Subject: Sliding door wardrobe for small bedrooms

Hello,

We furnish flats whose bedrooms are too narrow for doors that swing. We need a flat-pack wardrobe with sliding doors, 20,000 a year.

It stands against a 3 m wall under a 2.4 m ceiling and may reach 750 mm into the room, including a skirting board up to 25 mm deep. The rooms are dry, with fluff on the floor. Floors are seldom level, so it must be possible to correct a door edge that is 6 mm out of plumb.

At least 1.1 m of the front must be free at one time. Coats 1.4 m long hang inside on 450 mm hangers. Allow 30 kg for each metre of hanging rail and 20 kg for each metre of shelf.

Each door shows four equal lying fields, alternately plain white and a gloss black that cleaning won't scratch. The order is reversed on the neighbouring door.

A door should never need more than 20 N to move, and should last 7,000 openings. Doors must pass each other with at least 4 mm of air. A door shut at 0.3 m/s must stay shut. One that is slammed at 0.6 m/s, or lifted at a corner, must not come off, and 100 N of pull at its foot must not free it.

Buyers may fix the wardrobe to the wall. It must then not tip when somebody pulls the carcass forwards with 400 N, 1.4 m up.

Two people build it at home with hand tools. No piece may exceed 20 kg or 3 m, and no finished door 50 kg.

Regards,
Purchasing, bedroom furniture

## Design

**What the doors do to the wardrobe**

A door comes to about 44 kg, so 432 N, or 216 N on each of two rollers. Shut at 0.3 m/s it brings 2 J; a rubber that gives 10 mm then peaks near 400 N. The stop acts at the rollers, 991 mm above the door's centre, and the rollers are 1170 mm apart. The leading corner therefore lifts once the stop force passes 432 × 585 / 991 = 255 N. Even an ordinary closing lifts a door, so holding it down matters as much as carrying it.

**Decisions**

1. **Two doors over a 2700 mm front.** Three doors on two tracks would be about 920 mm wide and free under 0.9 m. Two doors of 1360 mm, overlapping by 30 mm, travel 1270 mm and free 1260 mm. The parked inner door still shows 60 mm of its edge to grip.

2. **Three bays of 880 mm.** Two bays would span about 1327 mm. At the same load per metre, sag grows with the fourth power of span: the hanging rail would go from 1.8 to about 10 mm, and the 22 mm shelf from 1.5 to 8 mm. The price is a middle bay that is reached partly from each side; its middle 150 mm always stay behind a door.

3. **Doors hung from the top.** Doors rolling at the foot need an upward-facing track, which fills with fluff. Here the tops are sunk 80 mm below the sides' upper ends, and the running gear stands in that space. The bottom rail only guides, and its grooves open downward.

4. **The outer door runs on the rear track.** With the tracks in the doors' own order, the inner door's hangers would have to cross the path of the outer door's, and the doors couldn't pass. So the inner door has flat hangers on the front track. The outer door's hangers bridge over the inner door and its rollers, and show 12 mm above the door.

5. **39 mm from door to door.** The inner door takes 16 mm plus an 11 mm grip; the outer hanger and its screw heads take 5 + 2 mm. That leaves 5 mm of air. A 12 mm grip would leave 4 mm as drawn, but an estimated 3.2 mm after load and creep.

6. **Doors built from panels.** A finished leaf breaks the 20 kg limit, so four 510 mm fields are joined at home by two aluminium edge profiles and three steel seam plates. White fields are 16 mm MDF. Black ones are 3 mm rear-lacquered glass on 1 mm foam tape and a 12 mm MDF carrier, again 16 mm. If a pane breaks, its shards can cut, so safety film covers its whole rear. Panels of 19 mm would add 6 kg and bring the door to the 50 kg limit. All eight boards have one hole pattern, so any board fits any height.

7. **Ball-bearing rollers.** A plain bush on an 8 mm axle in a 26 mm wheel drags with 0.2 × 432 × 4/13 = 27 N, which is over the limit before the guides add anything. A 698 bearing with an acetal tyre moulded round it brings rolling and guide friction to an estimated 4 to 9 N.

8. **A rail that also holds down.** Each gutter is 4 mm deep, with a lip in front. A steel stud on each hanger runs 1.5 mm under the lip, so a lifted roller is caught while still in its gutter. It lets go only with the door's foot swung far out; at 14 degrees it passes freely, which is how the door is hung. A hard slam is estimated to lift the inner door's stud with 1000 N. Rows of three M4 bolts beside the uprights take that through the tops into tapped steel plates below.

9. **Steel for the outer hanger.** In a slam its trailing roller carries an estimated 990 N, 89 mm from the door leg. On a 64 × 5 mm section (267 mm³) that is 330 MPa. S235 would yield. S355 leaves 7% on an estimate, too little to show that it holds: before release the load must be worked out more closely, or the bridge made wider.

10. **Stops that keep a door shut.** A hollow nitrile buffer ends the travel. A spring leaf over it presses on the roller and holds it there.

11. **Plumb at the hangers.** An eccentric moves each upper corner by ±2 mm. Over 1170 mm that turns a 2040 mm edge by 4 × 2040/1170 = 7 mm. Six screws in upright slots then clamp it.

12. **Feet held by bent guides.** Each guide reaches under the rail and up into a 7 mm groove, with a 6 mm acetal cap. The outer door's guide passes 8.5 mm below the inner one's, as setting the doors plumb can bring the two 4 mm together. Slackened from inside, a guide drops 13 mm and is clear.

13. **Carcass and wall.** Boards of 15 mm MDF join with 8 mm dowels and 15 mm cams. Nailed 3 mm backs keep them square. Two wall brackets of 4 mm steel have slots with 30 mm of reach.

**Making at 20,000 a year**

- Carcass boards, panels and carriers: sawn MDF, bored on a router, with edge holes drilled in jigs; plain outlines, few drill sizes.
- Profiles and rails: extruded 6063, sawn, drilled and anodised; one section each.
- Hangers, guides, plates, brackets and catch springs: press tools; one thickness each. The top rail's plates are then tapped.
- Axles and guard studs: cold headed, then riveted to the hangers.
- Caps, stops and tyres: moulded acetal. Buffers: moulded rubber. Adjusters and rail cups: die-cast zinc.
- Hanging rails: 30 × 15 mm oval steel tube, sawn and chromed.
- Bought: panes, tape, cams, bolts, dowels, glides, bearings, spacers, clips, screws and nails.

**Building it at home**

1. Fit bolts, dowels, glides and rail cups to the uprights.
2. Stand the left side, then add plinths, bottom, shelf, top and next upright, bay by bay, locking the cams. Nothing is tilted up under the ceiling.
3. Screw the bottoms to the plinths and nail on the backs; fit wall brackets, top rail with its bolts and plates, bottom rail and hanging rails.
4. Lay out each door's panels, slide on the profiles, push in the eccentrics, and screw on plates and hangers.
5. Hang the inner door with its foot held out and let it swing in. Fit its stops, then its guides, screwed on from inside. Repeat with the outer door.
6. Set the doors plumb and clamp the hangers.

**Check against the brief**

- Room: met. 2700 wide, 2107 high; 648 deep, 673 with the skirting.
- Skirting 25 mm: met, 30.
- Plumb 6 mm: met, 7.
- Opening 1.1 m: met, 1.26.
- Coats: met. 1552 mm under the lowest rail, and 283 mm from rail to back for a 225 mm half-hanger.
- Rail load: met, 73 MPa of S235's 235, and 1.8 mm of sag. Shelf load: met, 0.5 MPa where MDF breaks at about 20; it sags 1.5 mm before creep, which can triple that.
- Front pattern: met, four 510 mm fields to a door, in reversed order on the other. Scratch-free black: met, its front is bare glass, harder than the chalk in scouring cream, and the lacquer lies behind.
- 20 N to move: missed at the catches, where the crest takes an estimated 22 to 30 N. A weaker catch wouldn't keep a 44 kg door shut. The springs must get longer, flatter ramps on both sides of the crest, to be worked out, which do the same work below 20 N.
- 4 mm passing: to be measured on hung doors. It is 8.5 mm between the guides, and 8.5 − 4 = 4.5 mm once setting the doors plumb has brought them together. Outer guides 5 mm shorter would start from only 3.5 mm. At the outer hangers' screw heads it is 5 mm as drawn, and an estimated 5 − 0.8 = 4.2 mm after load and creep.
- Staying shut at 0.3 m/s: to be tested; the estimate is 0.33 with the springs as drawn, and must be redone for their new ramps.
- Slam at 0.6 m/s: to be tested, once the outer hangers are settled (decision 9). The hold-down bolt nearest an upright sees an estimated 670 to 810 N. A 3.5 mm screw holds about as much in a 15 mm top, so these rows are bolted through to steel plates. An M4 bolt then carries 810 / 8.8 = 92 MPa.
- Lifted corner: met, caught after 1.5 mm.
- 100 N at the foot: met. Pulled at the door's edge, one guide takes 108 N, about 190 MPa in S235.
- 7,000 openings: to be tested.
- Tipping: met, with both brackets fixed to the wall. The pull makes 560 Nm and the empty wardrobe resists with about 340. With the pull in the middle, the rest puts less than 60 N on each bracket, which would make about 110 MPa in 2 mm steel. A pull at one end acts 455 mm outside the nearer bracket and can put 273 × 2245/1790 − 83 = 260 N on it. At 2 mm that would be 110 × 260/60 = 477 MPa, and the bracket would bend. Both are therefore 4 mm thick, with 16 mm screws: 477 × 4/16 = 119 MPa, where DX51D breaks from 270 up. The wall's screws and plugs aren't in the model; they must be chosen to hold the 260 N in the buyer's wall.
- Building by two people with hand tools: to be tested.
- Pieces: met. The longest is 2668 mm; a side weighs about 13 kg. Door: met, 44 kg.

Accepted weak spots: the shelves are fixed, the feet don't adjust, and only the overlap keeps dust out.

The catch springs' longer ramps aren't in the model that follows yet. They hold up its release, since 20 N is a limit you set. So does the strength of the outer hangers, which is still to be shown (decision 9).

design.py (build123d, millimetres) builds the pieces and their assembly, and ends with product, the parts list, where each made piece names the folder of its shop programs. Its other words: bodies: what moves as one, the first standing still; joins: how the copies of a body hold; joints: a tree, each at 0 in the pose drawn; stops: copies that meet at the end of a range; followers: pushed along until they touch; order: each copy with the way it comes from, and how far; show: about six seconds of the product at work; limbs: a latch, tab or flap that bends as part of its piece; carries: the load of its use; yearly: how many are made in a year; spec: the ratings, loads, sizes and flows of such a product. Part 1 of 2:

FILE: design.py
"""Flat-pack wardrobe of three bays with two top-hung sliding doors."""
from math import degrees, hypot

from build123d import *


# Carcass. x = 0 is its middle, y = 0 the front edge of the sides.
WIDTH, HEIGHT, DEPTH, BOARD = 2700, 2095, 570, 15
BAY = (WIDTH - 4 * BOARD) // 3  # three bays
BAY_X = [i * (BAY + BOARD) for i in (-1, 0, 1)]
UPRIGHT_X = [i * (BAY + BOARD) / 2 for i in (-3, -1, 1, 3)]
SETBACK = 4  # of tops, bottoms and partitions behind the sides
MID_Y = (SETBACK + DEPTH) / 2
GLIDE_D, GLIDE_H, NAIL_D, NAIL_L = 13, 2, 1.6, 15  # nail-on glides
SIDE_GLIDE_Y, PARTITION_GLIDE_Y, PLINTH_GLIDE_X = (8, DEPTH - 8), (100, DEPTH - 100), 250  # at the very corners, against tipping
PLINTH_H, PLINTH_FRONT, PLINTH_SEAM = 60, 55, 1
PLINTH_END = WIDTH / 2 - BOARD
PLINTH_Y = [PLINTH_FRONT + BOARD / 2, 2 * MID_Y - PLINTH_FRONT - BOARD / 2]
PLINTH_SCREW_X, PLINTH_SCREW_L = 320, 40  # from the middle of each bottom
PLINTH_SCREWS = [(s * PLINTH_SCREW_X, y, BOARD / 2) for s in (-1, 1) for y in PLINTH_Y]
BOTTOM_Z = GLIDE_H + PLINTH_H + BOARD / 2  # middle of the board
TOP_FACE = 2015  # sunk between the sides to hide the running gear
TOP_Z = TOP_FACE - BOARD / 2
PARTITION_RISE, RAIL_ROOM, NOTCH_R = 15, 68, 6  # a partition's corners are notched for plinths and top rail
NOTCHES = [(PLINTH_Y[0] + BOARD / 2 + NOTCH_R, GLIDE_H + PLINTH_H), (PLINTH_Y[1] - BOARD / 2 - NOTCH_R, GLIDE_H + PLINTH_H),
           (RAIL_ROOM + NOTCH_R, TOP_FACE)]  # their inner corners (y, z)
SHELF_W, SHELF_T, SHELF_Z = 450, 22, 1750  # a fixed shelf ties the uprights of each bay; z: of its dowels
BACK_T, BACK_SEAM, BACK_LAP = 3, 0.5, 6.5  # nailed to the rear edges of uprights, top, shelf and bottom
BACK_W, BACK_H = BAY + BOARD - BACK_SEAM, TOP_Z - BOTTOM_Z + 2 * BACK_LAP
BACK_NAIL_D, BACK_NAIL_L, NAILS_UP, NAILS_ACROSS = 1.2, 20, 13, 4
BACK_NAILS = [(s * (BAY / 2 + BOARD / 4), BOTTOM_Z + i * (TOP_Z - BOTTOM_Z) / (NAILS_UP - 1)) for s in (-1, 1) for i in range(NAILS_UP)]
BACK_NAILS += [(BAY * ((i + 1) / (NAILS_ACROSS + 1) - 0.5), z) for z in (BOTTOM_Z, SHELF_Z, TOP_Z) for i in range(NAILS_ACROSS)]

# Knock-down fittings on the 32 mm system
PITCH, STAGGER = 32, 8  # fittings of adjoining bays miss each other in a partition
DECKS = {BOTTOM_Z: (SETBACK, 88, 1), SHELF_Z: (DEPTH - SHELF_W, 46, -1), TOP_Z: (SETBACK, 46, -1)}  # front edge, dowels' inset, cams' face
DOWEL_D, DOWEL_L, DOWEL_FACE = 8, 30, 10
PLINTH_DOWEL_Z = [GLIDE_H + (PLINTH_H + s * PITCH) / 2 for s in (-1, 1)]
CAM_D, CAM_H, CAM_INSET, CAM_PULL = 15, 12, 34, 0.5
BOLT_THREAD, BOLT_HEAD_D, BOLT_HEAD_H, BOLT_NECK = 11, 6.5, 3, 3.6
SYSTEM_D, PILOT_D, CLEAR_D, WOOD_CLEAR_D, WOOD_HEAD_D, THREAD_D = 5, 2.7, 4, 4.5, 8, 4
EURO_D, EURO_SLOT, EURO_HEAD_D, EURO_HEAD_H = 6.3, 6.5, 11, 2  # Euro screws for the system's 5 mm holes

# Interior
TUBE_W, TUBE_H, TUBE_WALL = 15, 30, 0.8  # standard oval wardrobe tube
TUBE_Z = [1660, 1660 - PITCH / 2, 1660]  # the middle one is lower, so that the cups' screws miss each other
CUP_W, CUP_PLATE, CUP_DEEP, CUP_PLAY, CUP_SCREWS, CUP_SCREW_L = 20, 3, 13, 0.4, (-4, PITCH - 4), 13
TUBE_L = BAY - 2 * CUP_PLATE - 2
BRACKET_W, BRACKET_T, BRACKET_FOOT, BRACKET_UP, WALL_HOLE_D, WALL_HOLE_Z = 40, 4, 64, 52, 6.5, 40
BRACKET_SCREWS, BRACKET_REACH = [(s * 10, -24) for s in (-1, 1)], 30  # its slots let a bracket reach over a skirting board
WALL_Y = DEPTH + BACK_T
DRAFT, EDGE_R = 1, 0.5

# Doors. Each has its origin in the middle of its lower rear edge.
DOOR_W, DOOR_T, DOOR_Z, DOOR_OVERLAP, PANELS = 1360, 16, 55, 30, 4
DOOR_H = HEIGHT - DOOR_Z
DOOR_X = [s * (DOOR_W - DOOR_OVERLAP) / 2 for s in (-1, 1)]  # inner, outer
DOOR_Y = [-8, -47]
STROKE = 1270  # leaves the inner door's handle free to grip
PANEL_L, PANEL_H, PANEL_SEAM = DOOR_W - 4, DOOR_H / PANELS, 0.6
GLASS_T, GLASS_ROOM = 3, 1  # taped to a carrier board
TAPE_T, TAPE_W, TAPE_L, TAPE_Z = 1, 19, PANEL_L - 56, (20, PANEL_H / 2, PANEL_H - 20)
CARRIER_T = DOOR_T - GLASS_T - TAPE_T
DOOR_PILOT = 9.5
HANDLE_WALL, HANDLE_W, HANDLE_PROUD, HANDLE_LIP, HANDLE_R = 1.5, 11, 11, 20, 2
HANDLE_FLANGE, HANDLE_REAR, HANDLE_FRONT = 26, 3, 2.5  # thick rear flange and front wall keep the door from bowing
HANDLE_PLAY, HANDLE_SCREW_X, HANDLE_SCREW_L = 1, 19, 12
HANDLE_SCREW_Z = (100, PANEL_H - 100)  # on each panel
HANDLE_HOLES = [i * PANEL_H + z for i in range(PANELS) for z in HANDLE_SCREW_Z]
PLATE_W, PLATE_L, PLATE_T, PLATE_R, PLATE_SCREW = 20, 70, 1.5, 4, 25  # seam plate
GEAR_X = DOOR_W / 2 - 95  # hangers and lower guides, from the door's middle

# Top rail and rollers
RAIL_L = 2 * PLINTH_END - 2
TRACK_Y, TRACK_W, TRACK_STEM, TRACK_FLOOR, TRACK_LIP = [8.5, 44.5], 13, 3, 6, 8  # the lip hangs from a gutter's front edge
GUTTER_R, GUTTER_DEEP, RAIL_BASE, RAIL_FLANGE, RAIL_SCREW_X = 5, 4, 2.5, 15, 220
RAIL_SCREW_Y = TRACK_Y[1] + (TRACK_W + RAIL_FLANGE) / 2
# Close rows of bolts between the tracks, beside the uprights, hold the rail down when a door lifts on its guard;
# their heads stay clear of the outer hangers as that door swings in
HOLD_END, HOLD_PITCH, HOLD_Y, RAIL_SCREW_L = 25, 18, 19.5, 16
HOLD_X = [BAY / 2 - HOLD_END - i * HOLD_PITCH for i in range(3)]
RAIL_SCREWS = [(s * RAIL_SCREW_X, RAIL_SCREW_Y) for s in (-1, 1)]  # in each top
RAIL_BOLTS = [(s * x, HOLD_Y) for s in (-1, 1) for x in HOLD_X]  # through each top, into tapped plates below
RAIL_BOLT_L, RAIL_PLATE_L, RAIL_PLATE_W, RAIL_PLATE_T = 25, 56, 20, 4
AXLE_Z, TYRE_R, TYRE_W = 2066, 13, 9
BEARING_BORE, BEARING_D, BEARING_W, BEARING_RACE = 8, 19, 6, 11.5  # ball bearing 698
CLIP_GROOVE, CLIP_D, CLIP_T, CLIP_MOUTH, CLIP_PLAY = 7, 14, 0.9, 6.1, 0.05  # E-clip DIN 6799 7
SPACER_BORE, SPACER_D, SPACER_L = 8.1, 11, 2  # bears on the inner ring only, and sets the clip outside the tyre's lip
GUTTER_Z = AXLE_Z - TYRE_R

# Hangers: the inner one is a flat plate; the outer one bridges the inner door and the front track
HANGER_W, HANGER_TOP = 64, 12  # top: from the door's upper edge
HANGER_T, HANGER_R, HANGER_CORNER, HANGER_LEG = 5, 10, 5, 128
WING_W, WING_TOP = 128, -12  # both are wide on the door, against the twist of a knock on the stop
AXLE_D, AXLE_HOLE, AXLE_END, COLLAR_D, RIVET_D = 7.95, 8.1, 2, 11, 12  # riveted flush on its collar, before the roller goes on
COLLAR_L = TRACK_Y[0] - BEARING_W / 2 - DOOR_Y[0] - HANGER_T
CLIP_Z = COLLAR_L + BEARING_W + SPACER_L + CLIP_PLAY
LEG_Y = [y - BEARING_W / 2 - COLLAR_L for y in TRACK_Y]  # the face that carries roller and guard
GUARD_L, GUARD_GAP, HANG_ANGLE = 9, 1.5, 14  # a riveted stud under the lip; it lets go with the door swung out this far
GUARD_Z = GUTTER_Z - TRACK_FLOOR - TRACK_LIP - GUARD_GAP - COLLAR_D / 2
LEG_END = GUARD_Z - 12

# Each hanger carries its door on an eccentric, which sets the height; screws in upright slots then clamp it
ADJUST, ADJUSTER_Z = 2, -112  # up and down; under the top, where a key reaches it
SPIGOT_D, SPIGOT_L, SPIGOT_WALL, GATE_FLAT, ECCENTRIC_D, ECCENTRIC_PLAY, KEY_AF = 15, 9, 2, 6.7, 10, 0.2, 5
HANGER_SCREWS = [(s * x, z) for s in (-1, 1) for x, z in ((52, -28), (52, ADJUSTER_Z), (20, ADJUSTER_Z))]
HANGER_SCREW_L = 14

# End stops, each with a rubber buffer and a leaf spring that brakes the roller and holds it there
BUFFER_L, BUFFER_W, BUFFER_H, BUFFER_WALL, BUFFER_PLAY = 22, 12, 20, 4, 0.2
TAIL_NECK, TAIL_W, TAIL_T = 4, 7.6, 3  # the buffer's T-shaped tail
STOP_L, STOP_WALL, STOP_FLOOR, STOP_BOSS, STOP_SCREWS, STOP_SCREW_L = 43, 2, 2.5, 8, (52, 73), 40
STOP_FOOT, STOP_TOP = GUTTER_DEEP - TYRE_R, 17  # from the axle
STOP_NOSE = TYRE_R + BUFFER_L
STOP_POCKETS = [(STOP_NOSE + 3 * TAIL_T, STOP_SCREWS[0] - STOP_BOSS / 2), (STOP_SCREWS[0] + STOP_BOSS / 2, STOP_SCREWS[1] - STOP_BOSS / 2)]
CATCH_W, CATCH_T, CATCH_R, CATCH_SLOPE, CATCH_LEAD_SLOPE = 14, 1.5, 10, 10, 20
CATCH_KNEE, CATCH_RAMP, CATCH_LEAD = 5, 32, 28  # along the slopes: before and after the roller's touch, and the lead-in
CATCH_FREE = 1.5  # degrees that it is bent further than it sits: about 17 N on the roller
CATCH_ROOT = STOP_SCREWS[0] - STOP_BOSS / 2
STOPS = [(DOOR_X[0] - GEAR_X, 0, -1), (DOOR_X[0] + GEAR_X + STROKE, 0, 1),
         (DOOR_X[1] - GEAR_X - STROKE, 1, -1), (DOOR_X[1] + GEAR_X, 1, 1)]  # roller's x, track, end

# Bottom rail and lower guides
LOWER_WALL, LOWER_FRONT, LOWER_LIP_Z, LOWER_FLANGE_Z, SLOT_W = 2, 6, 45, 20, 7
SLOT_Y = [LOWER_FRONT + LOWER_WALL + SLOT_W / 2 + i * (SLOT_W + LOWER_WALL) for i in (0, 1)]
LOWER_SCREW_X, LOWER_SPARE_X, LOWER_SCREW_Z = (235, 735, 1235), (460, 870), 27
LOWER_SCREWS = [(x, LOWER_SCREW_Z) for x in LOWER_SCREW_X]
LOWER_SCREWS += [(x + PITCH, 40) for x in LOWER_SCREW_X]  # a second row behind the slots takes a pull on the doors
GUIDE_W, GUIDE_T, GUIDE_CORNER, GUIDE_DROP = 32, 2.5, 2, [17, 28]  # drop: under the door's edge
GUIDE_LEG, GUIDE_SCREW_Z, GUIDE_SCREW_L = 96, (40, 40 + PITCH), 11  # the screws are above the bottom, in reach from inside
GUIDE_RELEASE = 13  # with its screws slack, a guide drops this far in its slots and is clear of the rail
CAP_L, CAP_W, CAP_H, CAP_ROOF, CAP_PLAY, CAP_LEAD = 38, 6, 11, 2, 0.2, 1
EYE_W, EYE_H, EYE_Z, BARB_W, BARB_H = 9, 3, -5.5, 5, 0.6  # the cap's barb catches an eye in the guide's tip
TONGUE_L, TONGUE_SLIT = 11, 1.2  # the barb stands on a tongue of the cap's front wall

X, Y, Z = Vector(1, 0, 0), Vector(0, 1, 0), Vector(0, 0, 1)
ON_FLOOR, ON_EDGE = (Align.CENTER, Align.CENTER, Align.MIN), (Align.CENTER, Align.MIN)


def facing(at, normal):
    return Plane(at, z_dir=normal).location


def bore(holes):
    """Flat-bottomed holes, each as (mouth, normal of the face, diameter, depth)."""
    for mouth, normal, d, depth in holes:
        with Locations(facing(mouth, normal)):
            Cylinder(d / 2, depth, align=(Align.CENTER, Align.CENTER, Align.MAX), mode=Mode.SUBTRACT)


def sketch_slots(slots):
    """Slots, each as (one centre, the other, width)."""
    with BuildSketch() as outline:
        for a, b, width in slots:
            SlotCenterPoint((Vector(a) + Vector(b)) / 2, b, width)
    return outline.sketch


def dowel_y(level, end):
    """The two dowels at the left (-1) or right (1) end of a bottom, shelf or top."""
    front, inset, _ = DECKS[level]
    return [y + end * STAGGER for y in (front + inset, DEPTH - inset)]


def cam_y(level, end):
    front, rear = dowel_y(level, end)
    return [front + PITCH, rear - PITCH]


def upright_holes(face):
    """What a bay needs in the face of an upright that looks toward +x (1) or -x (-1)."""
    spots = [(y, z, DOWEL_D, DOWEL_FACE + 1) for z in DECKS for y in dowel_y(z, -face)]
    spots += [(y, z, SYSTEM_D, BOLT_THREAD + 1) for z in DECKS for y in cam_y(z, -face)]
    return [((face * BOARD / 2, y, z), face * X, d, depth) for y, z, d, depth in spots]


def side_holes(face):
    x = face * BOARD / 2
    return (upright_holes(face)
            + [((x, y, z), face * X, DOWEL_D, DOWEL_FACE + 1) for y in PLINTH_Y for z in PLINTH_DOWEL_Z]
            + [((x, MID_Y, TUBE_Z[0] + z), face * X, PILOT_D, BOARD - 4) for z in CUP_SCREWS])


def partition_holes():
    return (upright_holes(1) + upright_holes(-1)
            + [((BOARD / 2, MID_Y, h + z), X, PILOT_D, BOARD) for h in TUBE_Z[:2] for z in CUP_SCREWS])


def make_side(face):
    with BuildPart() as side:
        with Locations((0, DEPTH / 2, GLIDE_H)):
            Box(BOARD, DEPTH, HEIGHT - GLIDE_H, align=ON_FLOOR)
        bore(side_holes(face))
    return side.part


def make_left_side():
    return make_side(1)


def make_right_side():
    return make_side(-1)


def make_partition():
    top = TOP_FACE + PARTITION_RISE
    with BuildPart() as partition:
        with BuildSketch(Plane.YZ):
            with Locations((MID_Y, GLIDE_H)):
                Rectangle(DEPTH - SETBACK, top - GLIDE_H, align=ON_EDGE)
            for (y, z), (y0, z0) in zip(NOTCHES, [(SETBACK, GLIDE_H), (DEPTH, GLIDE_H), (SETBACK, top)]):
                with Locations((y0, z0)):
                    RectangleRounded(2 * abs(y - y0), 2 * abs(z - z0), NOTCH_R, mode=Mode.SUBTRACT)
        extrude(amount=BOARD / 2, both=True)
        bore(partition_holes())
    return partition.part


def deck_holes(level):
    """Cam bores in one face of a bottom, shelf or top, and bolt and dowel holes in its ends."""
    holes, face = [], DECKS[level][2]
    for end in (-1, 1):
        holes += [((end * (BAY / 2 - CAM_INSET), y, face * BOARD / 2), face * Z, CAM_D, CAM_H) for y in cam_y(level, end)]
        holes += [((end * BAY / 2, y, 0), end * X, DOWEL_D, CAM_INSET - CAM_D / 4) for y in cam_y(level, end)]
        holes += [((end * BAY / 2, y, 0), end * X, DOWEL_D, DOWEL_L - DOWEL_FACE + 1) for y in dowel_y(level, end)]
    return holes


def top_holes():
    pilots = RAIL_SCREWS + [(x, WALL_Y + y) for x, y in BRACKET_SCREWS]
    return (deck_holes(TOP_Z) + [((x, y, -BOARD / 2), -Z, PILOT_D, BOARD) for x, y in pilots]
            + [((x, y, -BOARD / 2), -Z, WOOD_CLEAR_D, BOARD) for x, y in RAIL_BOLTS])


def make_deck(level, thickness, holes):
    """z = 0 is the level of its dowels."""
    with BuildPart() as deck:
        with Locations((0, DEPTH, -BOARD / 2)):
            Box(BAY, DEPTH - DECKS[level][0], thickness, align=(Align.CENTER, Align.MAX, Align.MIN))
        bore(holes)
    return deck.part


def make_top():
    return make_deck(TOP_Z, BOARD, top_holes())


def make_shelf():
    return make_deck(SHELF_Z, SHELF_T, deck_holes(SHELF_Z))


def make_bottom():
    with BuildPart() as bottom:
        add(make_deck(BOTTOM_Z, BOARD, deck_holes(BOTTOM_Z)))
        with Locations(*PLINTH_SCREWS):
            CounterSinkHole(WOOD_CLEAR_D / 2, WOOD_HEAD_D / 2, BOARD, 90)
    return bottom.part


def plinth_holes():
    above = [x + s * PLINTH_SCREW_X for x in BAY_X for s in (-1, 1)]
    return ([((x, -BOARD / 2, z), -Y, PILOT_D, BOARD) for x, z in LOWER_SCREWS]
            + [((x, 0, GLIDE_H + PLINTH_H), Z, PILOT_D, PLINTH_SCREW_L - BOARD + 2) for x in above if x > 0]
            + [((PLINTH_END, 0, z), X, DOWEL_D, DOWEL_L - DOWEL_FACE + 1) for z in PLINTH_DOWEL_Z])


def make_plinth():
    with BuildPart() as plinth:
        with Locations((PLINTH_END, 0, GLIDE_H)):
            Box(PLINTH_END - PLINTH_SEAM / 2, BOARD, PLINTH_H, align=(Align.MAX, Align.CENTER, Align.MIN))
        bore(plinth_holes())
    return plinth.part


def make_slab(length, width, thickness):
    with BuildPart() as slab:
        Box(length, width, thickness, align=ON_FLOOR)
    return slab.part


def make_back():
    return make_slab(BACK_W, BACK_T, BACK_H)


def make_pane():
    return make_slab(PANEL_L - 2 * GLASS_ROOM, GLASS_T, PANEL_H - 2 * GLASS_ROOM)


def make_tape():
    return make_slab(TAPE_L, TAPE_T, TAPE_W)


def panel_holes():
    """Every panel has the holes for every place in a door, so that all eight interchange."""
    spots = [(0, z, PILOT_D, DOOR_PILOT) for z in (PLATE_SCREW, PANEL_H - PLATE_SCREW)]
    for s in (-1, 1):
        spots += [(s * (DOOR_W / 2 - HANDLE_SCREW_X), z, PILOT_D, DOOR_PILOT) for z in HANDLE_SCREW_Z]
        spots += [(s * GEAR_X + x, PANEL_H + z, SYSTEM_D, DOOR_PILOT) for x, z in HANGER_SCREWS]
        spots += [(s * GEAR_X, z, SYSTEM_D, DOOR_PILOT) for z in GUIDE_SCREW_Z]
        spots += [(s * GEAR_X, PANEL_H + ADJUSTER_Z, SPIGOT_D, SPIGOT_L)]
    return [((x, 0, z), Y, d, depth) for x, z, d, depth in spots]


def make_panel(thickness):
    with BuildPart() as panel:
        with Locations((0, -thickness / 2, PANEL_H / 2)):
            Box(PANEL_L, thickness, PANEL_H - PANEL_SEAM)
        bore(panel_holes())
    return panel.part


def make_white_panel():
    return make_panel(DOOR_T)


def make_glass_carrier():
    return make_panel(CARRIER_T)


def handle_holes():
    return [((HANDLE_SCREW_X, HANDLE_REAR, z), Y, WOOD_CLEAR_D, HANDLE_REAR) for z in HANDLE_HOLES]


def make_handle_profile():
    """A channel over the door's edge, with a hollow grip in front."""
    w, lip, front = HANDLE_WALL, -DOOR_T - HANDLE_PLAY, -DOOR_T - HANDLE_PROUD
    with BuildPart() as profile:
        with BuildSketch() as section:
            Polygon((0, HANDLE_REAR), (0, front), (HANDLE_W, front), (HANDLE_W, lip - w), (HANDLE_LIP, lip - w), (HANDLE_LIP, lip),
                    (w, lip), (w, 0), (HANDLE_FLANGE, 0), (HANDLE_FLANGE, HANDLE_REAR), align=None)
            fillet(section.vertices().group_by(Axis.Y)[0], HANDLE_R)
            fillet([v for v in section.vertices() if v.Y > front + 2 * HANDLE_R], EDGE_R)
            with Locations((HANDLE_W / 2, front + HANDLE_FRONT)):
                RectangleRounded(HANDLE_W - 2 * w, lip - w - front - HANDLE_FRONT, EDGE_R, align=ON_EDGE, mode=Mode.SUBTRACT)
        extrude(amount=DOOR_H)
        with Locations(*[facing(at, Y) for at, *_ in handle_holes()]):
            CounterSinkHole(WOOD_CLEAR_D / 2, WOOD_HEAD_D / 2, HANDLE_REAR, 90)
    return profile.part


def make_seam_plate():
    with BuildPart() as plate:
        with BuildSketch():
            RectangleRounded(PLATE_W, PLATE_L, PLATE_R)
            with Locations((0, -PLATE_SCREW), (0, PLATE_SCREW)):
                Circle(CLEAR_D / 2, mode=Mode.SUBTRACT)
        extrude(amount=PLATE_T)
    return plate.part


def make_rail_plate():
    """Lies under a top, with M4 threads for one row of the top rail's bolts."""
    with BuildPart() as plate:
        with BuildSketch():
            RectangleRounded(RAIL_PLATE_L, RAIL_PLATE_W, PLATE_R)
            with Locations(*[(i * HOLD_PITCH, 0) for i in (-1, 0, 1)]):
                Circle(THREAD_D / 2, mode=Mode.SUBTRACT)
        extrude(amount=RAIL_PLATE_T)
    return plate.part

def top_rail_holes():
    spots = [(x, y, CLEAR_D) for x, y in RAIL_SCREWS] + [(x, y, WOOD_CLEAR_D) for x, y in RAIL_BOLTS]
    return [((x + dx, y, RAIL_BASE), Z, d, RAIL_BASE) for x in BAY_X for dx, y, d in spots]


def top_rail_threads():
    """M4, through the gutters' floors, for the end stops."""
    return [((x + end * dx, TRACK_Y[k], GUTTER_Z - TOP_FACE + EDGE_R), Z, THREAD_D, TRACK_FLOOR + EDGE_R)
            for x, k, end in STOPS for dx in STOP_SCREWS]


def make_top_rail():
    """Two gutters, each with a stem behind and a lip in front for the guards; an apron lies on the tops' front edge."""
    front, gutter = TRACK_Y[0] - TRACK_W / 2, GUTTER_Z - TOP_FACE
    corner, hang = (Align.MIN, Align.MIN), (Align.MIN, Align.MAX)
    with BuildPart() as rail:
        with BuildSketch(Plane.YZ) as section:
            with Locations((front, 0)):
                Rectangle(TRACK_Y[1] - TRACK_Y[0] + TRACK_W + RAIL_FLANGE, RAIL_BASE, align=corner)
                Rectangle(SETBACK - front, BOARD, align=hang)
            with Locations(*[(y - TRACK_W / 2, 0) for y in TRACK_Y]):
                with Locations((TRACK_W - TRACK_STEM, 0)):
                    Rectangle(TRACK_STEM, gutter, align=corner)
                with Locations((0, gutter - TRACK_FLOOR)):
                    Rectangle(TRACK_W, TRACK_FLOOR + GUTTER_DEEP, align=corner)
                    Rectangle(TRACK_STEM, TRACK_LIP, align=hang)
            fillet([v for v in section.vertices() if abs(v.Y) > 1], EDGE_R)
            with Locations(*[(y, gutter + GUTTER_R) for y in TRACK_Y]):
                Circle(GUTTER_R, mode=Mode.SUBTRACT)
        extrude(amount=RAIL_L / 2, both=True)
        bore(top_rail_holes() + top_rail_threads())
    return rail.part

def bottom_rail_holes():
    spots = [(s * x, z) for s in (-1, 1) for x, z in LOWER_SCREWS] + [(x, LOWER_SCREW_Z) for x in LOWER_SPARE_X]
    return [((x, PLINTH_FRONT - LOWER_WALL, z), -Y, CLEAR_D, LOWER_WALL) for x, z in spots]


def make_bottom_rail():
    """A flange on the plinth, and two slots that open downward under the bottoms."""
    roof, hang = GLIDE_H + PLINTH_H, (Align.MIN, Align.MAX)
    with BuildPart() as rail:
        with BuildSketch(Plane.YZ) as section:
            with Locations((LOWER_FRONT, roof)):
                Rectangle(PLINTH_FRONT - LOWER_FRONT, LOWER_WALL, align=hang)
            with Locations((PLINTH_FRONT - LOWER_WALL, roof)):
                Rectangle(LOWER_WALL, roof - LOWER_FLANGE_Z, align=hang)
            with Locations(*[(LOWER_FRONT + i * (SLOT_W + LOWER_WALL), roof) for i in range(3)]):
                Rectangle(LOWER_WALL, roof - LOWER_LIP_Z, align=hang)
            fillet(section.vertices(), EDGE_R)
        extrude(amount=RAIL_L / 2, both=True)
        bore(bottom_rail_holes())
    return rail.part


def make_strap(path, width, t, radius, corner):
    """A strip bent along a path (y, z) of its middle, at one inner radius, with clipped corners."""
    with BuildPart() as strap:
        with BuildSketch(Plane.YZ):
            with BuildLine():
                FilletPolyline(*path, radius=radius + t / 2)
            trace(line_width=t)
        extrude(amount=width / 2, both=True)
        ends = [Vector(s * width / 2, *p) for s in (-1, 1) for p in (path[0], path[-1])]
        chamfer([strap.edges().sort_by(lambda e: (e.center() - p).length)[0] for p in ends], corner)
    return strap.part


def hanger_path():
    """From the end of the door leg to the end of the roller leg; the origin is on the outer door's upper rear edge."""
    top, leg = HANGER_TOP - HANGER_T / 2, LEG_Y[1] - DOOR_Y[1] - HANGER_T / 2
    return [(HANGER_T / 2, -HANGER_LEG), (HANGER_T / 2, top), (leg, top), (leg, LEG_END - HEIGHT)]


def wing_edge():
    """The edge (x, z) of the outer hanger's wide door leg, from the bend downward."""
    c, x = HANGER_CORNER, WING_W / 2
    return [(HANGER_W / 2, WING_TOP + c), (HANGER_W / 2 + c, WING_TOP), (x - c, WING_TOP), (x, WING_TOP - c),
            (x, c - HANGER_LEG), (x - c, -HANGER_LEG)]


def hanger_slots():
    """Upright ones for the screws, and a lying one for the eccentric."""
    return ([((x, z - ADJUST), (x, z + ADJUST), EURO_SLOT) for x, z in HANGER_SCREWS]
            + [((-ADJUST, ADJUSTER_Z), (ADJUST, ADJUSTER_Z), ECCENTRIC_D + ECCENTRIC_PLAY)])


def rivet_seats(k):
    """The countersunk mouths of the holes for axle and guard."""
    return [(0, LEG_Y[k] - DOOR_Y[k] - HANGER_T, z - HEIGHT) for z in (AXLE_Z, GUARD_Z)]


def pierce_hanger(k):
    extrude(Plane.XZ * sketch_slots(hanger_slots()), HANGER_T, dir=Y, mode=Mode.SUBTRACT)
    with Locations(*[facing(at, -Y) for at in rivet_seats(k)]):
        CounterSinkHole(AXLE_HOLE / 2, RIVET_D / 2, HANGER_T, 90)


def make_inner_hanger():
    with BuildPart() as hanger:
        with BuildSketch(Plane.XZ), Locations((0, -HANGER_LEG)):
            RectangleRounded(WING_W, HANGER_LEG + WING_TOP, HANGER_CORNER, align=ON_EDGE)
        extrude(amount=HANGER_T, dir=Y)
        pierce_hanger(0)
    return hanger.part


def make_outer_hanger():
    with BuildPart() as hanger:
        add(make_strap(hanger_path(), HANGER_W, HANGER_T, HANGER_R, HANGER_CORNER))
        with BuildSketch(Plane.XZ):
            Polygon(*[(-x, z) for x, z in wing_edge()], *reversed(wing_edge()), align=None)
        extrude(amount=HANGER_T, dir=Y)
        pierce_hanger(1)
    return hanger.part


def make_adjuster():
    """A spigot in the door's back (z = 0), and on it the eccentric, which stands in the hanger's lying slot."""
    with BuildPart() as adjuster:
        with BuildSketch():
            Circle(SPIGOT_D / 2 - 0.05)
            with Locations((GATE_FLAT, 0)):  # keeps the gate's scar clear of the bore
                Rectangle(SPIGOT_D, SPIGOT_D, align=(Align.MIN, Align.CENTER), mode=Mode.SUBTRACT)
        extrude(amount=-SPIGOT_L, taper=DRAFT)
        with BuildSketch(Plane.XY.offset(-SPIGOT_WALL)):
            Circle(SPIGOT_D / 2 - SPIGOT_WALL - EDGE_R)
        extrude(amount=-SPIGOT_L, taper=-2 * DRAFT, mode=Mode.SUBTRACT)
        fillet(adjuster.faces().filter_by(Plane.XY).sort_by(Axis.Z)[1].edges(), EDGE_R)
        with BuildSketch(), Locations((-ADJUST, 0)):
            Circle(ECCENTRIC_D / 2)
        extrude(amount=HANGER_T, taper=DRAFT)
        with BuildSketch(), Locations((-ADJUST, 0)):
            RegularPolygon(KEY_AF / 2 + 0.05, 6, major_radius=False)
        extrude(amount=HANGER_T, taper=-DRAFT, mode=Mode.SUBTRACT)
    return adjuster.part


def guide_path(k):
    """From the end of the door leg to the tip in the slot; the origin is on the door's lower rear edge."""
    base, tip = GUIDE_T / 2 - GUIDE_DROP[k], SLOT_Y[k] - DOOR_Y[k]
    return [(GUIDE_T / 2, GUIDE_LEG), (GUIDE_T / 2, base), (tip, base), (tip, 0)]


def guide_slots():
    return [((0, z - ADJUST), (0, z + ADJUST + GUIDE_RELEASE), EURO_SLOT) for z in GUIDE_SCREW_Z]


def make_guide(k):
    with BuildPart() as guide:
        add(make_strap(guide_path(k), GUIDE_W, GUIDE_T, GUIDE_T, GUIDE_CORNER))
        extrude(Plane.XZ * sketch_slots(guide_slots()), GUIDE_T, dir=Y, mode=Mode.SUBTRACT)
        with BuildSketch(Plane.XZ.offset(DOOR_Y[k] - SLOT_Y[k])), Locations((0, EYE_Z)):
            RectangleRounded(EYE_W, EYE_H, GUIDE_T / 2)
        extrude(amount=GUIDE_T, both=True, mode=Mode.SUBTRACT)
    return guide.part


def make_inner_guide():
    return make_guide(0)


def make_outer_guide():
    return make_guide(1)


def bracket_path():
    return [(-BRACKET_T / 2, BRACKET_UP), (-BRACKET_T / 2, BRACKET_T / 2), (-BRACKET_FOOT, BRACKET_T / 2)]


def bracket_slots():
    return [((x, y), (x, y - BRACKET_REACH), CLEAR_D) for x, y in BRACKET_SCREWS]


def make_wall_bracket():
    with BuildPart() as bracket:
        add(make_strap(bracket_path(), BRACKET_W, BRACKET_T, BRACKET_T, GUIDE_CORNER))
        extrude(sketch_slots(bracket_slots()), BRACKET_T, dir=Z, mode=Mode.SUBTRACT)
        bore([((0, 0, WALL_HOLE_Z), Y, WALL_HOLE_D, BRACKET_T)])
    return bracket.part


def make_cap_window():
    """The opening in the cap's roof and front wall, and the slit under it, that free the tongue."""
    corner = (Align.MIN, Align.MAX)
    with BuildPart() as window:
        with BuildSketch(Plane.XY.offset(EYE_Z + EYE_H / 2 - CAP_PLAY)), Locations((-BARB_W / 2 - TONGUE_SLIT, 0)):
            Rectangle(TONGUE_SLIT + TONGUE_L, CAP_W, align=corner)
        extrude(amount=CAP_H, taper=-DRAFT)
        with BuildSketch(Plane.XY.offset(EYE_Z + EYE_H / 2 - CAP_PLAY)), Locations((-BARB_W / 2 - TONGUE_SLIT, 0)):
            Rectangle(TONGUE_SLIT, CAP_W, align=corner)
        extrude(amount=-CAP_H, taper=DRAFT)
    return window.part


def make_guide_cap():
    """Snaps on the guide's tip, which ends at z = 0. Its closed rear wall runs in the rail."""
    wall, catch = (GUIDE_T + CAP_PLAY) / 2, EYE_Z + EYE_H / 2 - CAP_PLAY
    with BuildPart() as cap:
        with BuildSketch(Plane.XY.offset(CAP_ROOF - CAP_H)):
            SlotOverall(CAP_L, CAP_W)
        extrude(amount=CAP_H, taper=DRAFT / 2)
        chamfer(cap.edges().group_by(Axis.Z)[-1], CAP_LEAD)
        with BuildSketch():
            Rectangle(GUIDE_W + 2 * CAP_PLAY, 2 * wall)
        extrude(amount=-CAP_H, taper=-DRAFT / 2, mode=Mode.SUBTRACT)
        with BuildSketch(Plane.YZ):
            Polygon((-wall - CAP_PLAY, catch), (-wall - CAP_PLAY, EYE_Z - EYE_H / 2), (BARB_H - wall, catch - EDGE_R),
                    (BARB_H - wall, catch), align=None)
        extrude(amount=BARB_W / 2, both=True)
        add(make_cap_window(), mode=Mode.SUBTRACT)
    return cap.part


def sketch_tail(play):
    """The plan of the buffer's tail, with play all round."""
    with BuildSketch() as tail:
        with Locations((STOP_NOSE, 0)):
            Rectangle(2 * TAIL_T + 2 * BUFFER_PLAY, TAIL_NECK + 2 * play)
        with Locations((STOP_NOSE + 1.5 * TAIL_T + BUFFER_PLAY, 0)):
            Rectangle(TAIL_T + 2 * play, TAIL_W + 2 * play)
    return tail.sketch


def make_buffer():
    """Of a dead, high-nitrile compound, and hollow, so that it gives about 10 mm;
    the origin is the middle of the roller as it rests against it."""
    with BuildPart() as buffer:
        with BuildSketch(Plane.XY.offset(STOP_FOOT)), Locations((TYRE_R + BUFFER_L / 2, 0)):
            RectangleRounded(BUFFER_L, BUFFER_W, 1)
            SlotOverall(BUFFER_L - 2.5 * BUFFER_WALL, BUFFER_W - 2 * BUFFER_WALL, mode=Mode.SUBTRACT)
        extrude(amount=BUFFER_H)
        extrude(Pos(Z=STOP_FOOT) * sketch_tail(0), STOP_TOP - BUFFER_PLAY - STOP_FOOT, dir=Z)
    return buffer.part


def make_end_stop():
    """The origin is the middle of the roller at rest. The buffer slides in from below, and lies between rail and catch spring."""
    rim = Plane.XY.offset(STOP_TOP)
    with BuildPart() as keel:
        with BuildSketch(Plane.XY.offset(STOP_FOOT)), Locations(*[(x, 0) for x in STOP_SCREWS]):
            Circle(STOP_BOSS / 2)
        extrude(amount=-GUTTER_R, taper=DRAFT)
        with Locations((0, 0, GUTTER_R - TYRE_R)):
            Cylinder(GUTTER_R, 4 * STOP_L, rotation=(0, 90, 0), mode=Mode.INTERSECT)
    with BuildPart() as stop:
        with BuildSketch(rim), Locations((STOP_NOSE + STOP_L / 2, 0)):
            RectangleRounded(STOP_L, TRACK_W, 1.5)
        extrude(amount=STOP_FOOT - STOP_TOP, taper=DRAFT)
        with BuildSketch(rim):
            for start, end in STOP_POCKETS:
                with Locations(((start + end) / 2, 0)):
                    RectangleRounded(end - start, TRACK_W - 2 * STOP_WALL, 1)
        extrude(amount=STOP_FOOT + STOP_FLOOR - STOP_TOP, taper=DRAFT, mode=Mode.SUBTRACT)
        add(keel.part)
        extrude(rim * sketch_tail(BUFFER_PLAY), -2 * STOP_TOP, taper=-DRAFT / 2, mode=Mode.SUBTRACT)
        with BuildSketch(Plane.XY.offset(-TYRE_R)), Locations(*[(x, 0) for x in STOP_SCREWS]):
            Circle(WOOD_CLEAR_D / 2)
        extrude(amount=TYRE_R + STOP_TOP, taper=-DRAFT / 2, mode=Mode.SUBTRACT)
    return stop.part


def catch_path():
    """The spring's middle line (x, z) as it sits: over the stop, down onto the roller, and up again as a lead-in."""
    root, down, up = STOP_TOP + CATCH_T / 2, (-X).rotate(Axis.Z, CATCH_SLOPE), (-X).rotate(Axis.Z, -CATCH_LEAD_SLOPE)
    touch = (TYRE_R + CATCH_T / 2) * Y.rotate(Axis.Z, CATCH_SLOPE)
    nose = touch + CATCH_RAMP * down
    return [Vector(STOP_NOSE + STOP_L, root), Vector(STOP_NOSE - CATCH_T, root), touch - CATCH_KNEE * down, nose, nose + CATCH_LEAD * up]


def make_catch_spring():
    with BuildPart() as spring:
        with BuildSketch(Plane.XZ):
            with BuildLine():
                FilletPolyline(*catch_path(), radius=CATCH_R + CATCH_T / 2)
            trace(line_width=CATCH_T)
        extrude(amount=CATCH_W / 2, both=True)
        bore([((x, 0, STOP_TOP), -Z, WOOD_CLEAR_D, CATCH_T) for x in STOP_SCREWS])
    return spring.part


def make_tyre():
    """Crowned, and moulded round the bearing's outer ring with a lip on each face."""
    with BuildPart() as tyre:
        with BuildSketch(Plane.XZ), Locations((TYRE_R - TYRE_W / 2, 0)):
            Circle(TYRE_W / 2)
            Rectangle(TYRE_W, TYRE_W, align=(Align.MIN, Align.CENTER), mode=Mode.INTERSECT)
        revolve()
        Cylinder(BEARING_D / 2, BEARING_W, mode=Mode.SUBTRACT)
    return tyre.part


def make_ring(outside, inside, length):
    with BuildPart() as ring:
        Cylinder(outside / 2, length, align=ON_FLOOR)
        Hole(inside / 2)
    return ring.part


def make_clip():
    with BuildPart() as clip:
        add(make_ring(CLIP_D, CLIP_GROOVE, CLIP_T))
        Box(CLIP_D, CLIP_MOUTH, CLIP_T, align=(Align.MIN, Align.CENTER, Align.MIN), mode=Mode.SUBTRACT)
    return clip.part


def make_turned(*outline):
    """A piece of revolution from (radius, z) points."""
    with BuildPart() as turned:
        with BuildSketch(Plane.XZ):
            Polygon((0, outline[0][1]), *outline, (0, outline[-1][1]), align=None)
        revolve()
    return turned.part


def make_stud(*outline):
    """As riveted into a hanger, whose face is z = 0; the outline goes on from the collar's edge."""
    return make_turned((RIVET_D / 2, -HANGER_T), (AXLE_D / 2, (RIVET_D - AXLE_D) / 2 - HANGER_T), (AXLE_D / 2, 0), (COLLAR_D / 2, 0), *outline)


def axle_outline():
    r, groove = AXLE_D / 2, CLIP_Z + CLIP_T + CLIP_PLAY
    return [(COLLAR_D / 2, COLLAR_L), (r, COLLAR_L), (r, CLIP_Z), (CLIP_GROOVE / 2, CLIP_Z), (CLIP_GROOVE / 2, groove), (r, groove),
            (r, groove + AXLE_END - EDGE_R), (r - EDGE_R, groove + AXLE_END)]


def make_axle():
    return make_stud(*axle_outline())


def guard_outline():
    return [(COLLAR_D / 2, GUARD_L - EDGE_R), (COLLAR_D / 2 - EDGE_R, GUARD_L)]


def make_guard():
    return make_stud(*guard_outline())


def make_hanging_rail():
    with BuildPart() as tube:
        with BuildSketch(Plane.YZ):
            SlotOverall(TUBE_H, TUBE_W, rotation=90)
            SlotOverall(TUBE_H - 2 * TUBE_WALL, TUBE_W - 2 * TUBE_WALL, rotation=90, mode=Mode.SUBTRACT)
        extrude(amount=TUBE_L / 2, both=True)
    return tube.part


def make_rail_cup():
    """Takes a 30 x 15 oval tube from above; z stands out of the upright, y points up."""
    foot = -TUBE_H / 2 - (CUP_W - TUBE_W - CUP_PLAY) / 2
    length = CUP_SCREWS[1] + CUP_W / 2 - foot
    with BuildPart() as cup:
        with BuildSketch(), Locations((0, foot + length / 2)):
            SlotOverall(length, CUP_W, rotation=90)
        extrude(amount=CUP_DEEP, taper=DRAFT)
        with BuildSketch(Plane.XY.offset(CUP_PLATE)):
            with Locations((0, (length - TUBE_H) / 2)):
                SlotOverall(length, TUBE_W + CUP_PLAY, rotation=90)
            with Locations((0, TUBE_H / 4)):
                Rectangle(2 * CUP_W, length, align=ON_EDGE)
        extrude(amount=CUP_DEEP, taper=-2 * DRAFT, mode=Mode.SUBTRACT)
        floor = cup.faces().filter_by(Plane.XY).sort_by(Axis.Z)[1]
        fillet([e for e in floor.edges() if abs(e.center().X) < CUP_W / 2 - 1 and e.center().Y < 0], CUP_PLAY)
        with Locations(*[(0, y, CUP_PLATE) for y in CUP_SCREWS]):
            CounterSinkHole(WOOD_CLEAR_D / 2, WOOD_HEAD_D / 2, CUP_PLATE, 90)
    return cup.part


def make_cam():
    """Locked: the bolt comes from +x, and its head bears on the eccentric wall. Half a turn brings the gate round."""
    neck, down = BOLT_NECK + 0.2, (Align.CENTER, Align.CENTER, Align.MAX)
    with BuildPart() as cam:
        Cylinder(CAM_D / 2 - 0.05, CAM_H, align=down)
        with Locations((-CAM_PULL, 0, -4)):
            Cylinder(hypot(BOLT_HEAD_H + CAM_PULL, BOLT_HEAD_D / 2), CAM_H, align=down, mode=Mode.SUBTRACT)
        with Locations((0, (CAM_D - neck) / 2, -BOARD / 2)):
            Box(CAM_D, CAM_D, neck, mode=Mode.SUBTRACT)
        with Locations((-CAM_D / 2, 0, -BOARD / 2)):
            Box(CAM_D, neck, CAM_H, align=down, mode=Mode.SUBTRACT)
        Box(9, 1.4, 2, align=down, mode=Mode.SUBTRACT)
    return cam.part


def make_cam_bolt():
    head, shank = CAM_INSET - BOLT_HEAD_H, CAM_INSET - CAM_D / 2 - 0.5
    return make_turned((2.2, -BOLT_THREAD), (3, 1 - BOLT_THREAD), (3, 0), (3.9, 0), (3.9, shank), (BOLT_NECK / 2, shank),
                       (BOLT_NECK / 2, head), (BOLT_HEAD_D / 2, head), (BOLT_HEAD_D / 2, CAM_INSET - 1), (2, CAM_INSET))


def make_pin(d, length):
    return make_turned((d / 2 - 0.5, 0), (d / 2, 0.5), (d / 2, length - 0.5), (d / 2 - 0.5, length))


def make_glide():
    return make_turned((GLIDE_D / 2 - EDGE_R, 0), (GLIDE_D / 2, GLIDE_H), (NAIL_D / 2, GLIDE_H),
                       (NAIL_D / 2, GLIDE_H + NAIL_L - 2), (0.1, GLIDE_H + NAIL_L))


def make_nail(d=BACK_NAIL_D, length=BACK_NAIL_L):
    return make_turned((0.1, -length), (d / 2, 1.5 * d - length), (d / 2, 0), (1.25 * d, 0), (1.25 * d, EDGE_R))


def make_wood_screw(length, d=4):
    return make_turned((0.15, -length), (d / 2, 1.2 * d - length), (d / 2, -d / 2), (d, 0))


def make_pan_screw(d, length, head_d, head_h, tip_d, tip_l):
    with BuildPart() as screw:
        add(make_turned((tip_d / 2, -length), (d / 2, tip_l - length), (d / 2, 0), (head_d / 2, 0),
                        (head_d / 2, head_h / 2), (head_d / 3, head_h)))
        with Locations((0, 0, head_h)), PolarLocations(0, 2, angular_range=180):
            Box(head_d / 2, 0.8, head_h, mode=Mode.SUBTRACT)
    return screw.part


def make_socket_screw(d=THREAD_D, length=STOP_SCREW_L):
    with BuildPart() as screw:
        add(make_turned((d / 2 - 0.45, -length), (d / 2, 0.5 - length), (d / 2, 0), (3.5, 0), (3.5, d)))
        with BuildSketch(Plane.XY.offset(d)):
            RegularPolygon(1.5, 6, major_radius=False)
        extrude(amount=-d / 2, mode=Mode.SUBTRACT)
    return screw.part


def make_tapping_screw(length):
    return make_pan_screw(3.5, length, 6.6, 2.9, 0.7, 2.8)


def make_euro_screw(length):
    return make_pan_screw(EURO_D, length, EURO_HEAD_D, EURO_HEAD_H, SYSTEM_D, 1)


# Where the copies go. Bay ends are numbered from the left: end 2 b and 2 b + 1 belong to bay b.
ENDS = [(x + end * BAY / 2, end, b) for b, x in enumerate(BAY_X) for end in (-1, 1)]

CAMS = [Plane((x - end * CAM_INSET, y, z + face * BOARD / 2), x_dir=end * X, z_dir=face * Z)
        for x, end, _ in ENDS for z, (_, _, face) in DECKS.items() for y in cam_y(z, end)]
CUPS = [Plane((x, MID_Y, TUBE_Z[b]), x_dir=-end * Y, z_dir=-end * X).location for x, end, b in ENDS]
PLINTHS = [Pos(0, y) * Rot(Z=turn) for turn in (180, 0) for y in PLINTH_Y]
BRACKETS = [Pos(x, WALL_Y, TOP_FACE) for x in BAY_X[::2]]
DOORS = [Pos(x, y, DOOR_Z) for x, y in zip(DOOR_X, DOOR_Y)]
WHITE, BLACK = ([DOORS[k] * Pos(Z=i * PANEL_H) for k in (0, 1) for i in range(PANELS) if (i + k) % 2 == n] for n in (0, 1))
PROFILES = [door * place for door in DOORS for place in (Pos(-DOOR_W / 2), Pos(DOOR_W / 2, 0, DOOR_H) * Rot(Y=180))]
PLATES = [door * Pos(Z=i * PANEL_H) * Rot(X=-90) for door in DOORS for i in range(1, PANELS)]
GEAR = [(DOOR_X[k] + s * GEAR_X, k) for k in (0, 1) for s in (-1, 1)]
HANGERS = [Pos(x, DOOR_Y[k], HEIGHT) for x, k in GEAR]
GUIDES = [Pos(x, DOOR_Y[k], DOOR_Z) for x, k in GEAR]
AXLES = [Plane((x, LEG_Y[k], AXLE_Z), x_dir=-Z, z_dir=Y).location for x, k in GEAR]

END_STOPS = [Pos(x, TRACK_Y[k], AXLE_Z) * Rot(Z=90 - 90 * end) for x, k, end in STOPS]

if __name__ == "__main__":
    partition, top, bottom, plinth, back, shelf = make_partition(), make_top(), make_bottom(), make_plinth(), make_back(), make_shelf()
    cam, bolt, glide, dowel, nail = make_cam(), make_cam_bolt(), make_glide(), make_pin(DOWEL_D, DOWEL_L), make_nail()
    tube, cup, bracket = make_hanging_rail(), make_rail_cup(), make_wall_bracket()
    stop, buffer, spring, socket_screw = make_end_stop(), make_buffer(), make_catch_spring(), make_socket_screw()
    white, carrier, tape, pane = make_white_panel(), make_glass_carrier(), make_tape(), make_pane()
    profile, plate, adjuster = make_handle_profile(), make_seam_plate(), make_adjuster()
    hangers, guides = [make_inner_hanger(), make_outer_hanger()], [make_inner_guide(), make_outer_guide()]
    tyre, clip, axle, guard, cap = make_tyre(), make_clip(), make_axle(), make_guard(), make_guide_cap()
    inner_ring, outer_ring = make_ring(BEARING_RACE, BEARING_BORE, BEARING_W), make_ring(BEARING_D, BEARING_RACE, BEARING_W)
    spacer = make_ring(SPACER_D, SPACER_BORE, SPACER_L)
    rail_plate, rail_bolt = make_rail_plate(), make_socket_screw(length=RAIL_BOLT_L)
    profile_screw, short_wood, long_wood = make_wood_screw(HANDLE_SCREW_L), make_wood_screw(CUP_SCREW_L), make_wood_screw(PLINTH_SCREW_L)
    short_pan, long_pan, rail_screw = make_tapping_screw(9.5), make_tapping_screw(16), make_tapping_screw(RAIL_SCREW_L)
    short_euro, long_euro = make_euro_screw(GUIDE_SCREW_L), make_euro_screw(HANGER_SCREW_L)
    assembly = Compound(children=[
        Pos(UPRIGHT_X[0]) * make_left_side(),  # Left side-1
        Pos(UPRIGHT_X[3]) * make_right_side(),  # Right side-1
        *[Pos(x) * partition for x in UPRIGHT_X[1:3]],  # Partition
        *[Pos(x, 0, TOP_Z) * top for x in BAY_X],  # Top
        *[Pos(x, 0, BOTTOM_Z) * bottom for x in BAY_X],  # Bottom
        *[place * plinth for place in PLINTHS],  # Plinth
        *[Pos(x, DEPTH + BACK_T / 2, BOTTOM_Z - BACK_LAP) * back for x in BAY_X],  # Back
        *[facing((x + dx, WALL_Y, z), Y) * nail for x in BAY_X for dx, z in BACK_NAILS],  # Back nail
        *[place.location * cam for place in CAMS],  # Cam
        *[facing((x, y, z), -end * X) * bolt for x, end, _ in ENDS for z in DECKS for y in cam_y(z, end)],  # Cam bolt
        *[facing((x + end * DOWEL_FACE, y, z), -end * X) * dowel for x, end, _ in ENDS for z in DECKS for y in dowel_y(z, end)],  # Dowel
        *[place * facing((PLINTH_END + DOWEL_FACE, 0, z), -X) * dowel for place in PLINTHS for z in PLINTH_DOWEL_Z],  # Dowel
        *[Pos(x, y) * glide for i, x in enumerate(UPRIGHT_X) for y in (PARTITION_GLIDE_Y if i % 3 else SIDE_GLIDE_Y)],  # Glide
        *[place * Pos(PLINTH_GLIDE_X) * glide for place in PLINTHS],  # Glide
        *[Pos(x, 0, BOTTOM_Z) * Pos(at) * long_wood for x in BAY_X for at in PLINTH_SCREWS],  # Plinth screw
        *[Pos(x, 0, SHELF_Z) * shelf for x in BAY_X],  # Shelf
        *[place * cup for place in CUPS],  # Rail cup
        *[place * Pos(0, y, CUP_PLATE) * short_wood for place in CUPS for y in CUP_SCREWS],  # Cup screw
        *[Pos(x, MID_Y, z) * tube for x, z in zip(BAY_X, TUBE_Z)],  # Hanging rail
        *[place * bracket for place in BRACKETS],  # Wall bracket
        *[place * Pos(x, y, BRACKET_T) * long_pan for place in BRACKETS for x, y in BRACKET_SCREWS],  # Bracket screw
        Pos(Z=TOP_FACE) * make_top_rail(),  # Top rail-1
        *[Pos(x + dx, y, TOP_FACE + RAIL_BASE) * rail_screw for x in BAY_X for dx, y in RAIL_SCREWS],  # Rail screw
        *[Pos(x + s * HOLD_X[1], HOLD_Y, TOP_FACE - BOARD - RAIL_PLATE_T) * rail_plate for x in BAY_X for s in (-1, 1)],  # Rail plate
        *[Pos(x + dx, y, TOP_FACE + RAIL_BASE) * rail_bolt for x in BAY_X for dx, y in RAIL_BOLTS],  # Rail bolt
        Pos() * make_bottom_rail(),  # Bottom rail-1
        *[facing((s * x, PLINTH_FRONT - LOWER_WALL, z), -Y) * rail_screw for s in (-1, 1) for x, z in LOWER_SCREWS],  # Rail screw
        *[place * stop for place in END_STOPS],  # End stop
        *[place * buffer for place in END_STOPS],  # Buffer
        *[place * spring for place in END_STOPS],  # Catch spring
        *[place * Pos(x, 0, STOP_TOP + CATCH_T) * socket_screw for place in END_STOPS for x in STOP_SCREWS],  # Stop screw
        *[place * white for place in WHITE],  # White panel
        *[place * carrier for place in BLACK],  # Glass carrier
        *[place * Pos(0, -CARRIER_T - TAPE_T / 2, z - TAPE_W / 2) * tape for place in BLACK for z in TAPE_Z],  # Tape
        *[place * Pos(0, GLASS_T / 2 - DOOR_T, GLASS_ROOM) * pane for place in BLACK],  # Pane
        *[place * profile for place in PROFILES],  # Handle profile
        *[place * facing(at, Y) * profile_screw for place in PROFILES for at, *_ in handle_holes()],  # Profile screw
        *[place * plate for place in PLATES],  # Seam plate
        *[place * Pos(0, s * PLATE_SCREW, PLATE_T) * short_pan for place in PLATES for s in (-1, 1)],  # Plate screw
        *[place * hangers[0] for place in HANGERS[:2]],  # Inner hanger
        *[place * hangers[1] for place in HANGERS[2:]],  # Outer hanger
        *[place * Plane((0, 0, ADJUSTER_Z), x_dir=X, z_dir=Y).location * adjuster for place in HANGERS],  # Adjuster
        *[place * facing((x, HANGER_T, z), Y) * long_euro for place in HANGERS for x, z in HANGER_SCREWS],  # Hanger screw
        *[place * axle for place in AXLES],  # Axle
        *[place * Pos(Z=COLLAR_L) * inner_ring for place in AXLES],  # Inner ring
        *[place * Pos(Z=COLLAR_L) * outer_ring for place in AXLES],  # Outer ring
        *[place * Pos(Z=COLLAR_L + BEARING_W / 2) * tyre for place in AXLES],  # Tyre
        *[place * Pos(Z=COLLAR_L + BEARING_W) * spacer for place in AXLES],  # Axle spacer
        *[place * Pos(Z=CLIP_Z) * clip for place in AXLES],  # Axle clip
        *[facing((x, LEG_Y[k], GUARD_Z), Y) * guard for x, k in GEAR],  # Guard
        *[place * guides[0] for place in GUIDES[:2]],  # Inner guide
        *[place * guides[1] for place in GUIDES[2:]],  # Outer guide
        *[Pos(x, SLOT_Y[k], DOOR_Z) * cap for x, k in GEAR],  # Guide cap
        *[place * facing((0, GUIDE_T, z), Y) * short_euro for place in GUIDES for z in GUIDE_SCREW_Z],  # Lock screw
    ])


# The product's description

def group(piece, size, *which):
    """The names of a piece's copies, taken in groups of one size that are counted from 0."""
    return [f"{piece}-{i * size + n + 1}" for i in which for n in range(size)]


def put(copies, *path):
    return {"put": copies, "path": [list(move) for move in path]}


def aside(name, steps, *path):
    """A group that is built aside, and then put in."""
    return [{"group": name, "steps": steps}, put([f"@{name}"], *path)]


UPRIGHT_NAMES = ["Left side-1", "Partition-1", "Partition-2", "Right side-1"]
HANGER_NAMES = group("Inner hanger", 2, 0) + group("Outer hanger", 2, 0)
GUIDE_NAMES = group("Inner guide", 2, 0) + group("Outer guide", 2, 0)
DOOR_NAMES = ["inner door", "outer door"]


def upright_steps(i):
    """An upright gets its fittings before it is stood up."""
    steps = [{"put": [UPRIGHT_NAMES[i]]}, put(group("Glide", 2, i), -50 * Z)]
    for e in range(max(2 * i - 1, 0), min(2 * i + 1, len(ENDS))):
        out = -60 * ENDS[e][1] * X
        steps += [put(group("Cam bolt", 6, e) + group("Dowel", 6, e) + group("Rail cup", 1, e), out),
                  put(group("Cup screw", 2, e), out)]
    if i in (0, 3):
        steps.append(put(group("Dowel", 4, 9 + i // 3), out))
    return aside(f"upright {i + 1}", steps, 1500 * X) if i else steps


def cam_steps(e):
    return [put([f"Cam-{n + 1}"], 30 * CAMS[n].z_dir, -700 * Y) | {"turn": {"at": CAMS[n].origin, "axis": CAMS[n].z_dir, "angle": -180}}
            for n in range(6 * e, 6 * e + 6)]
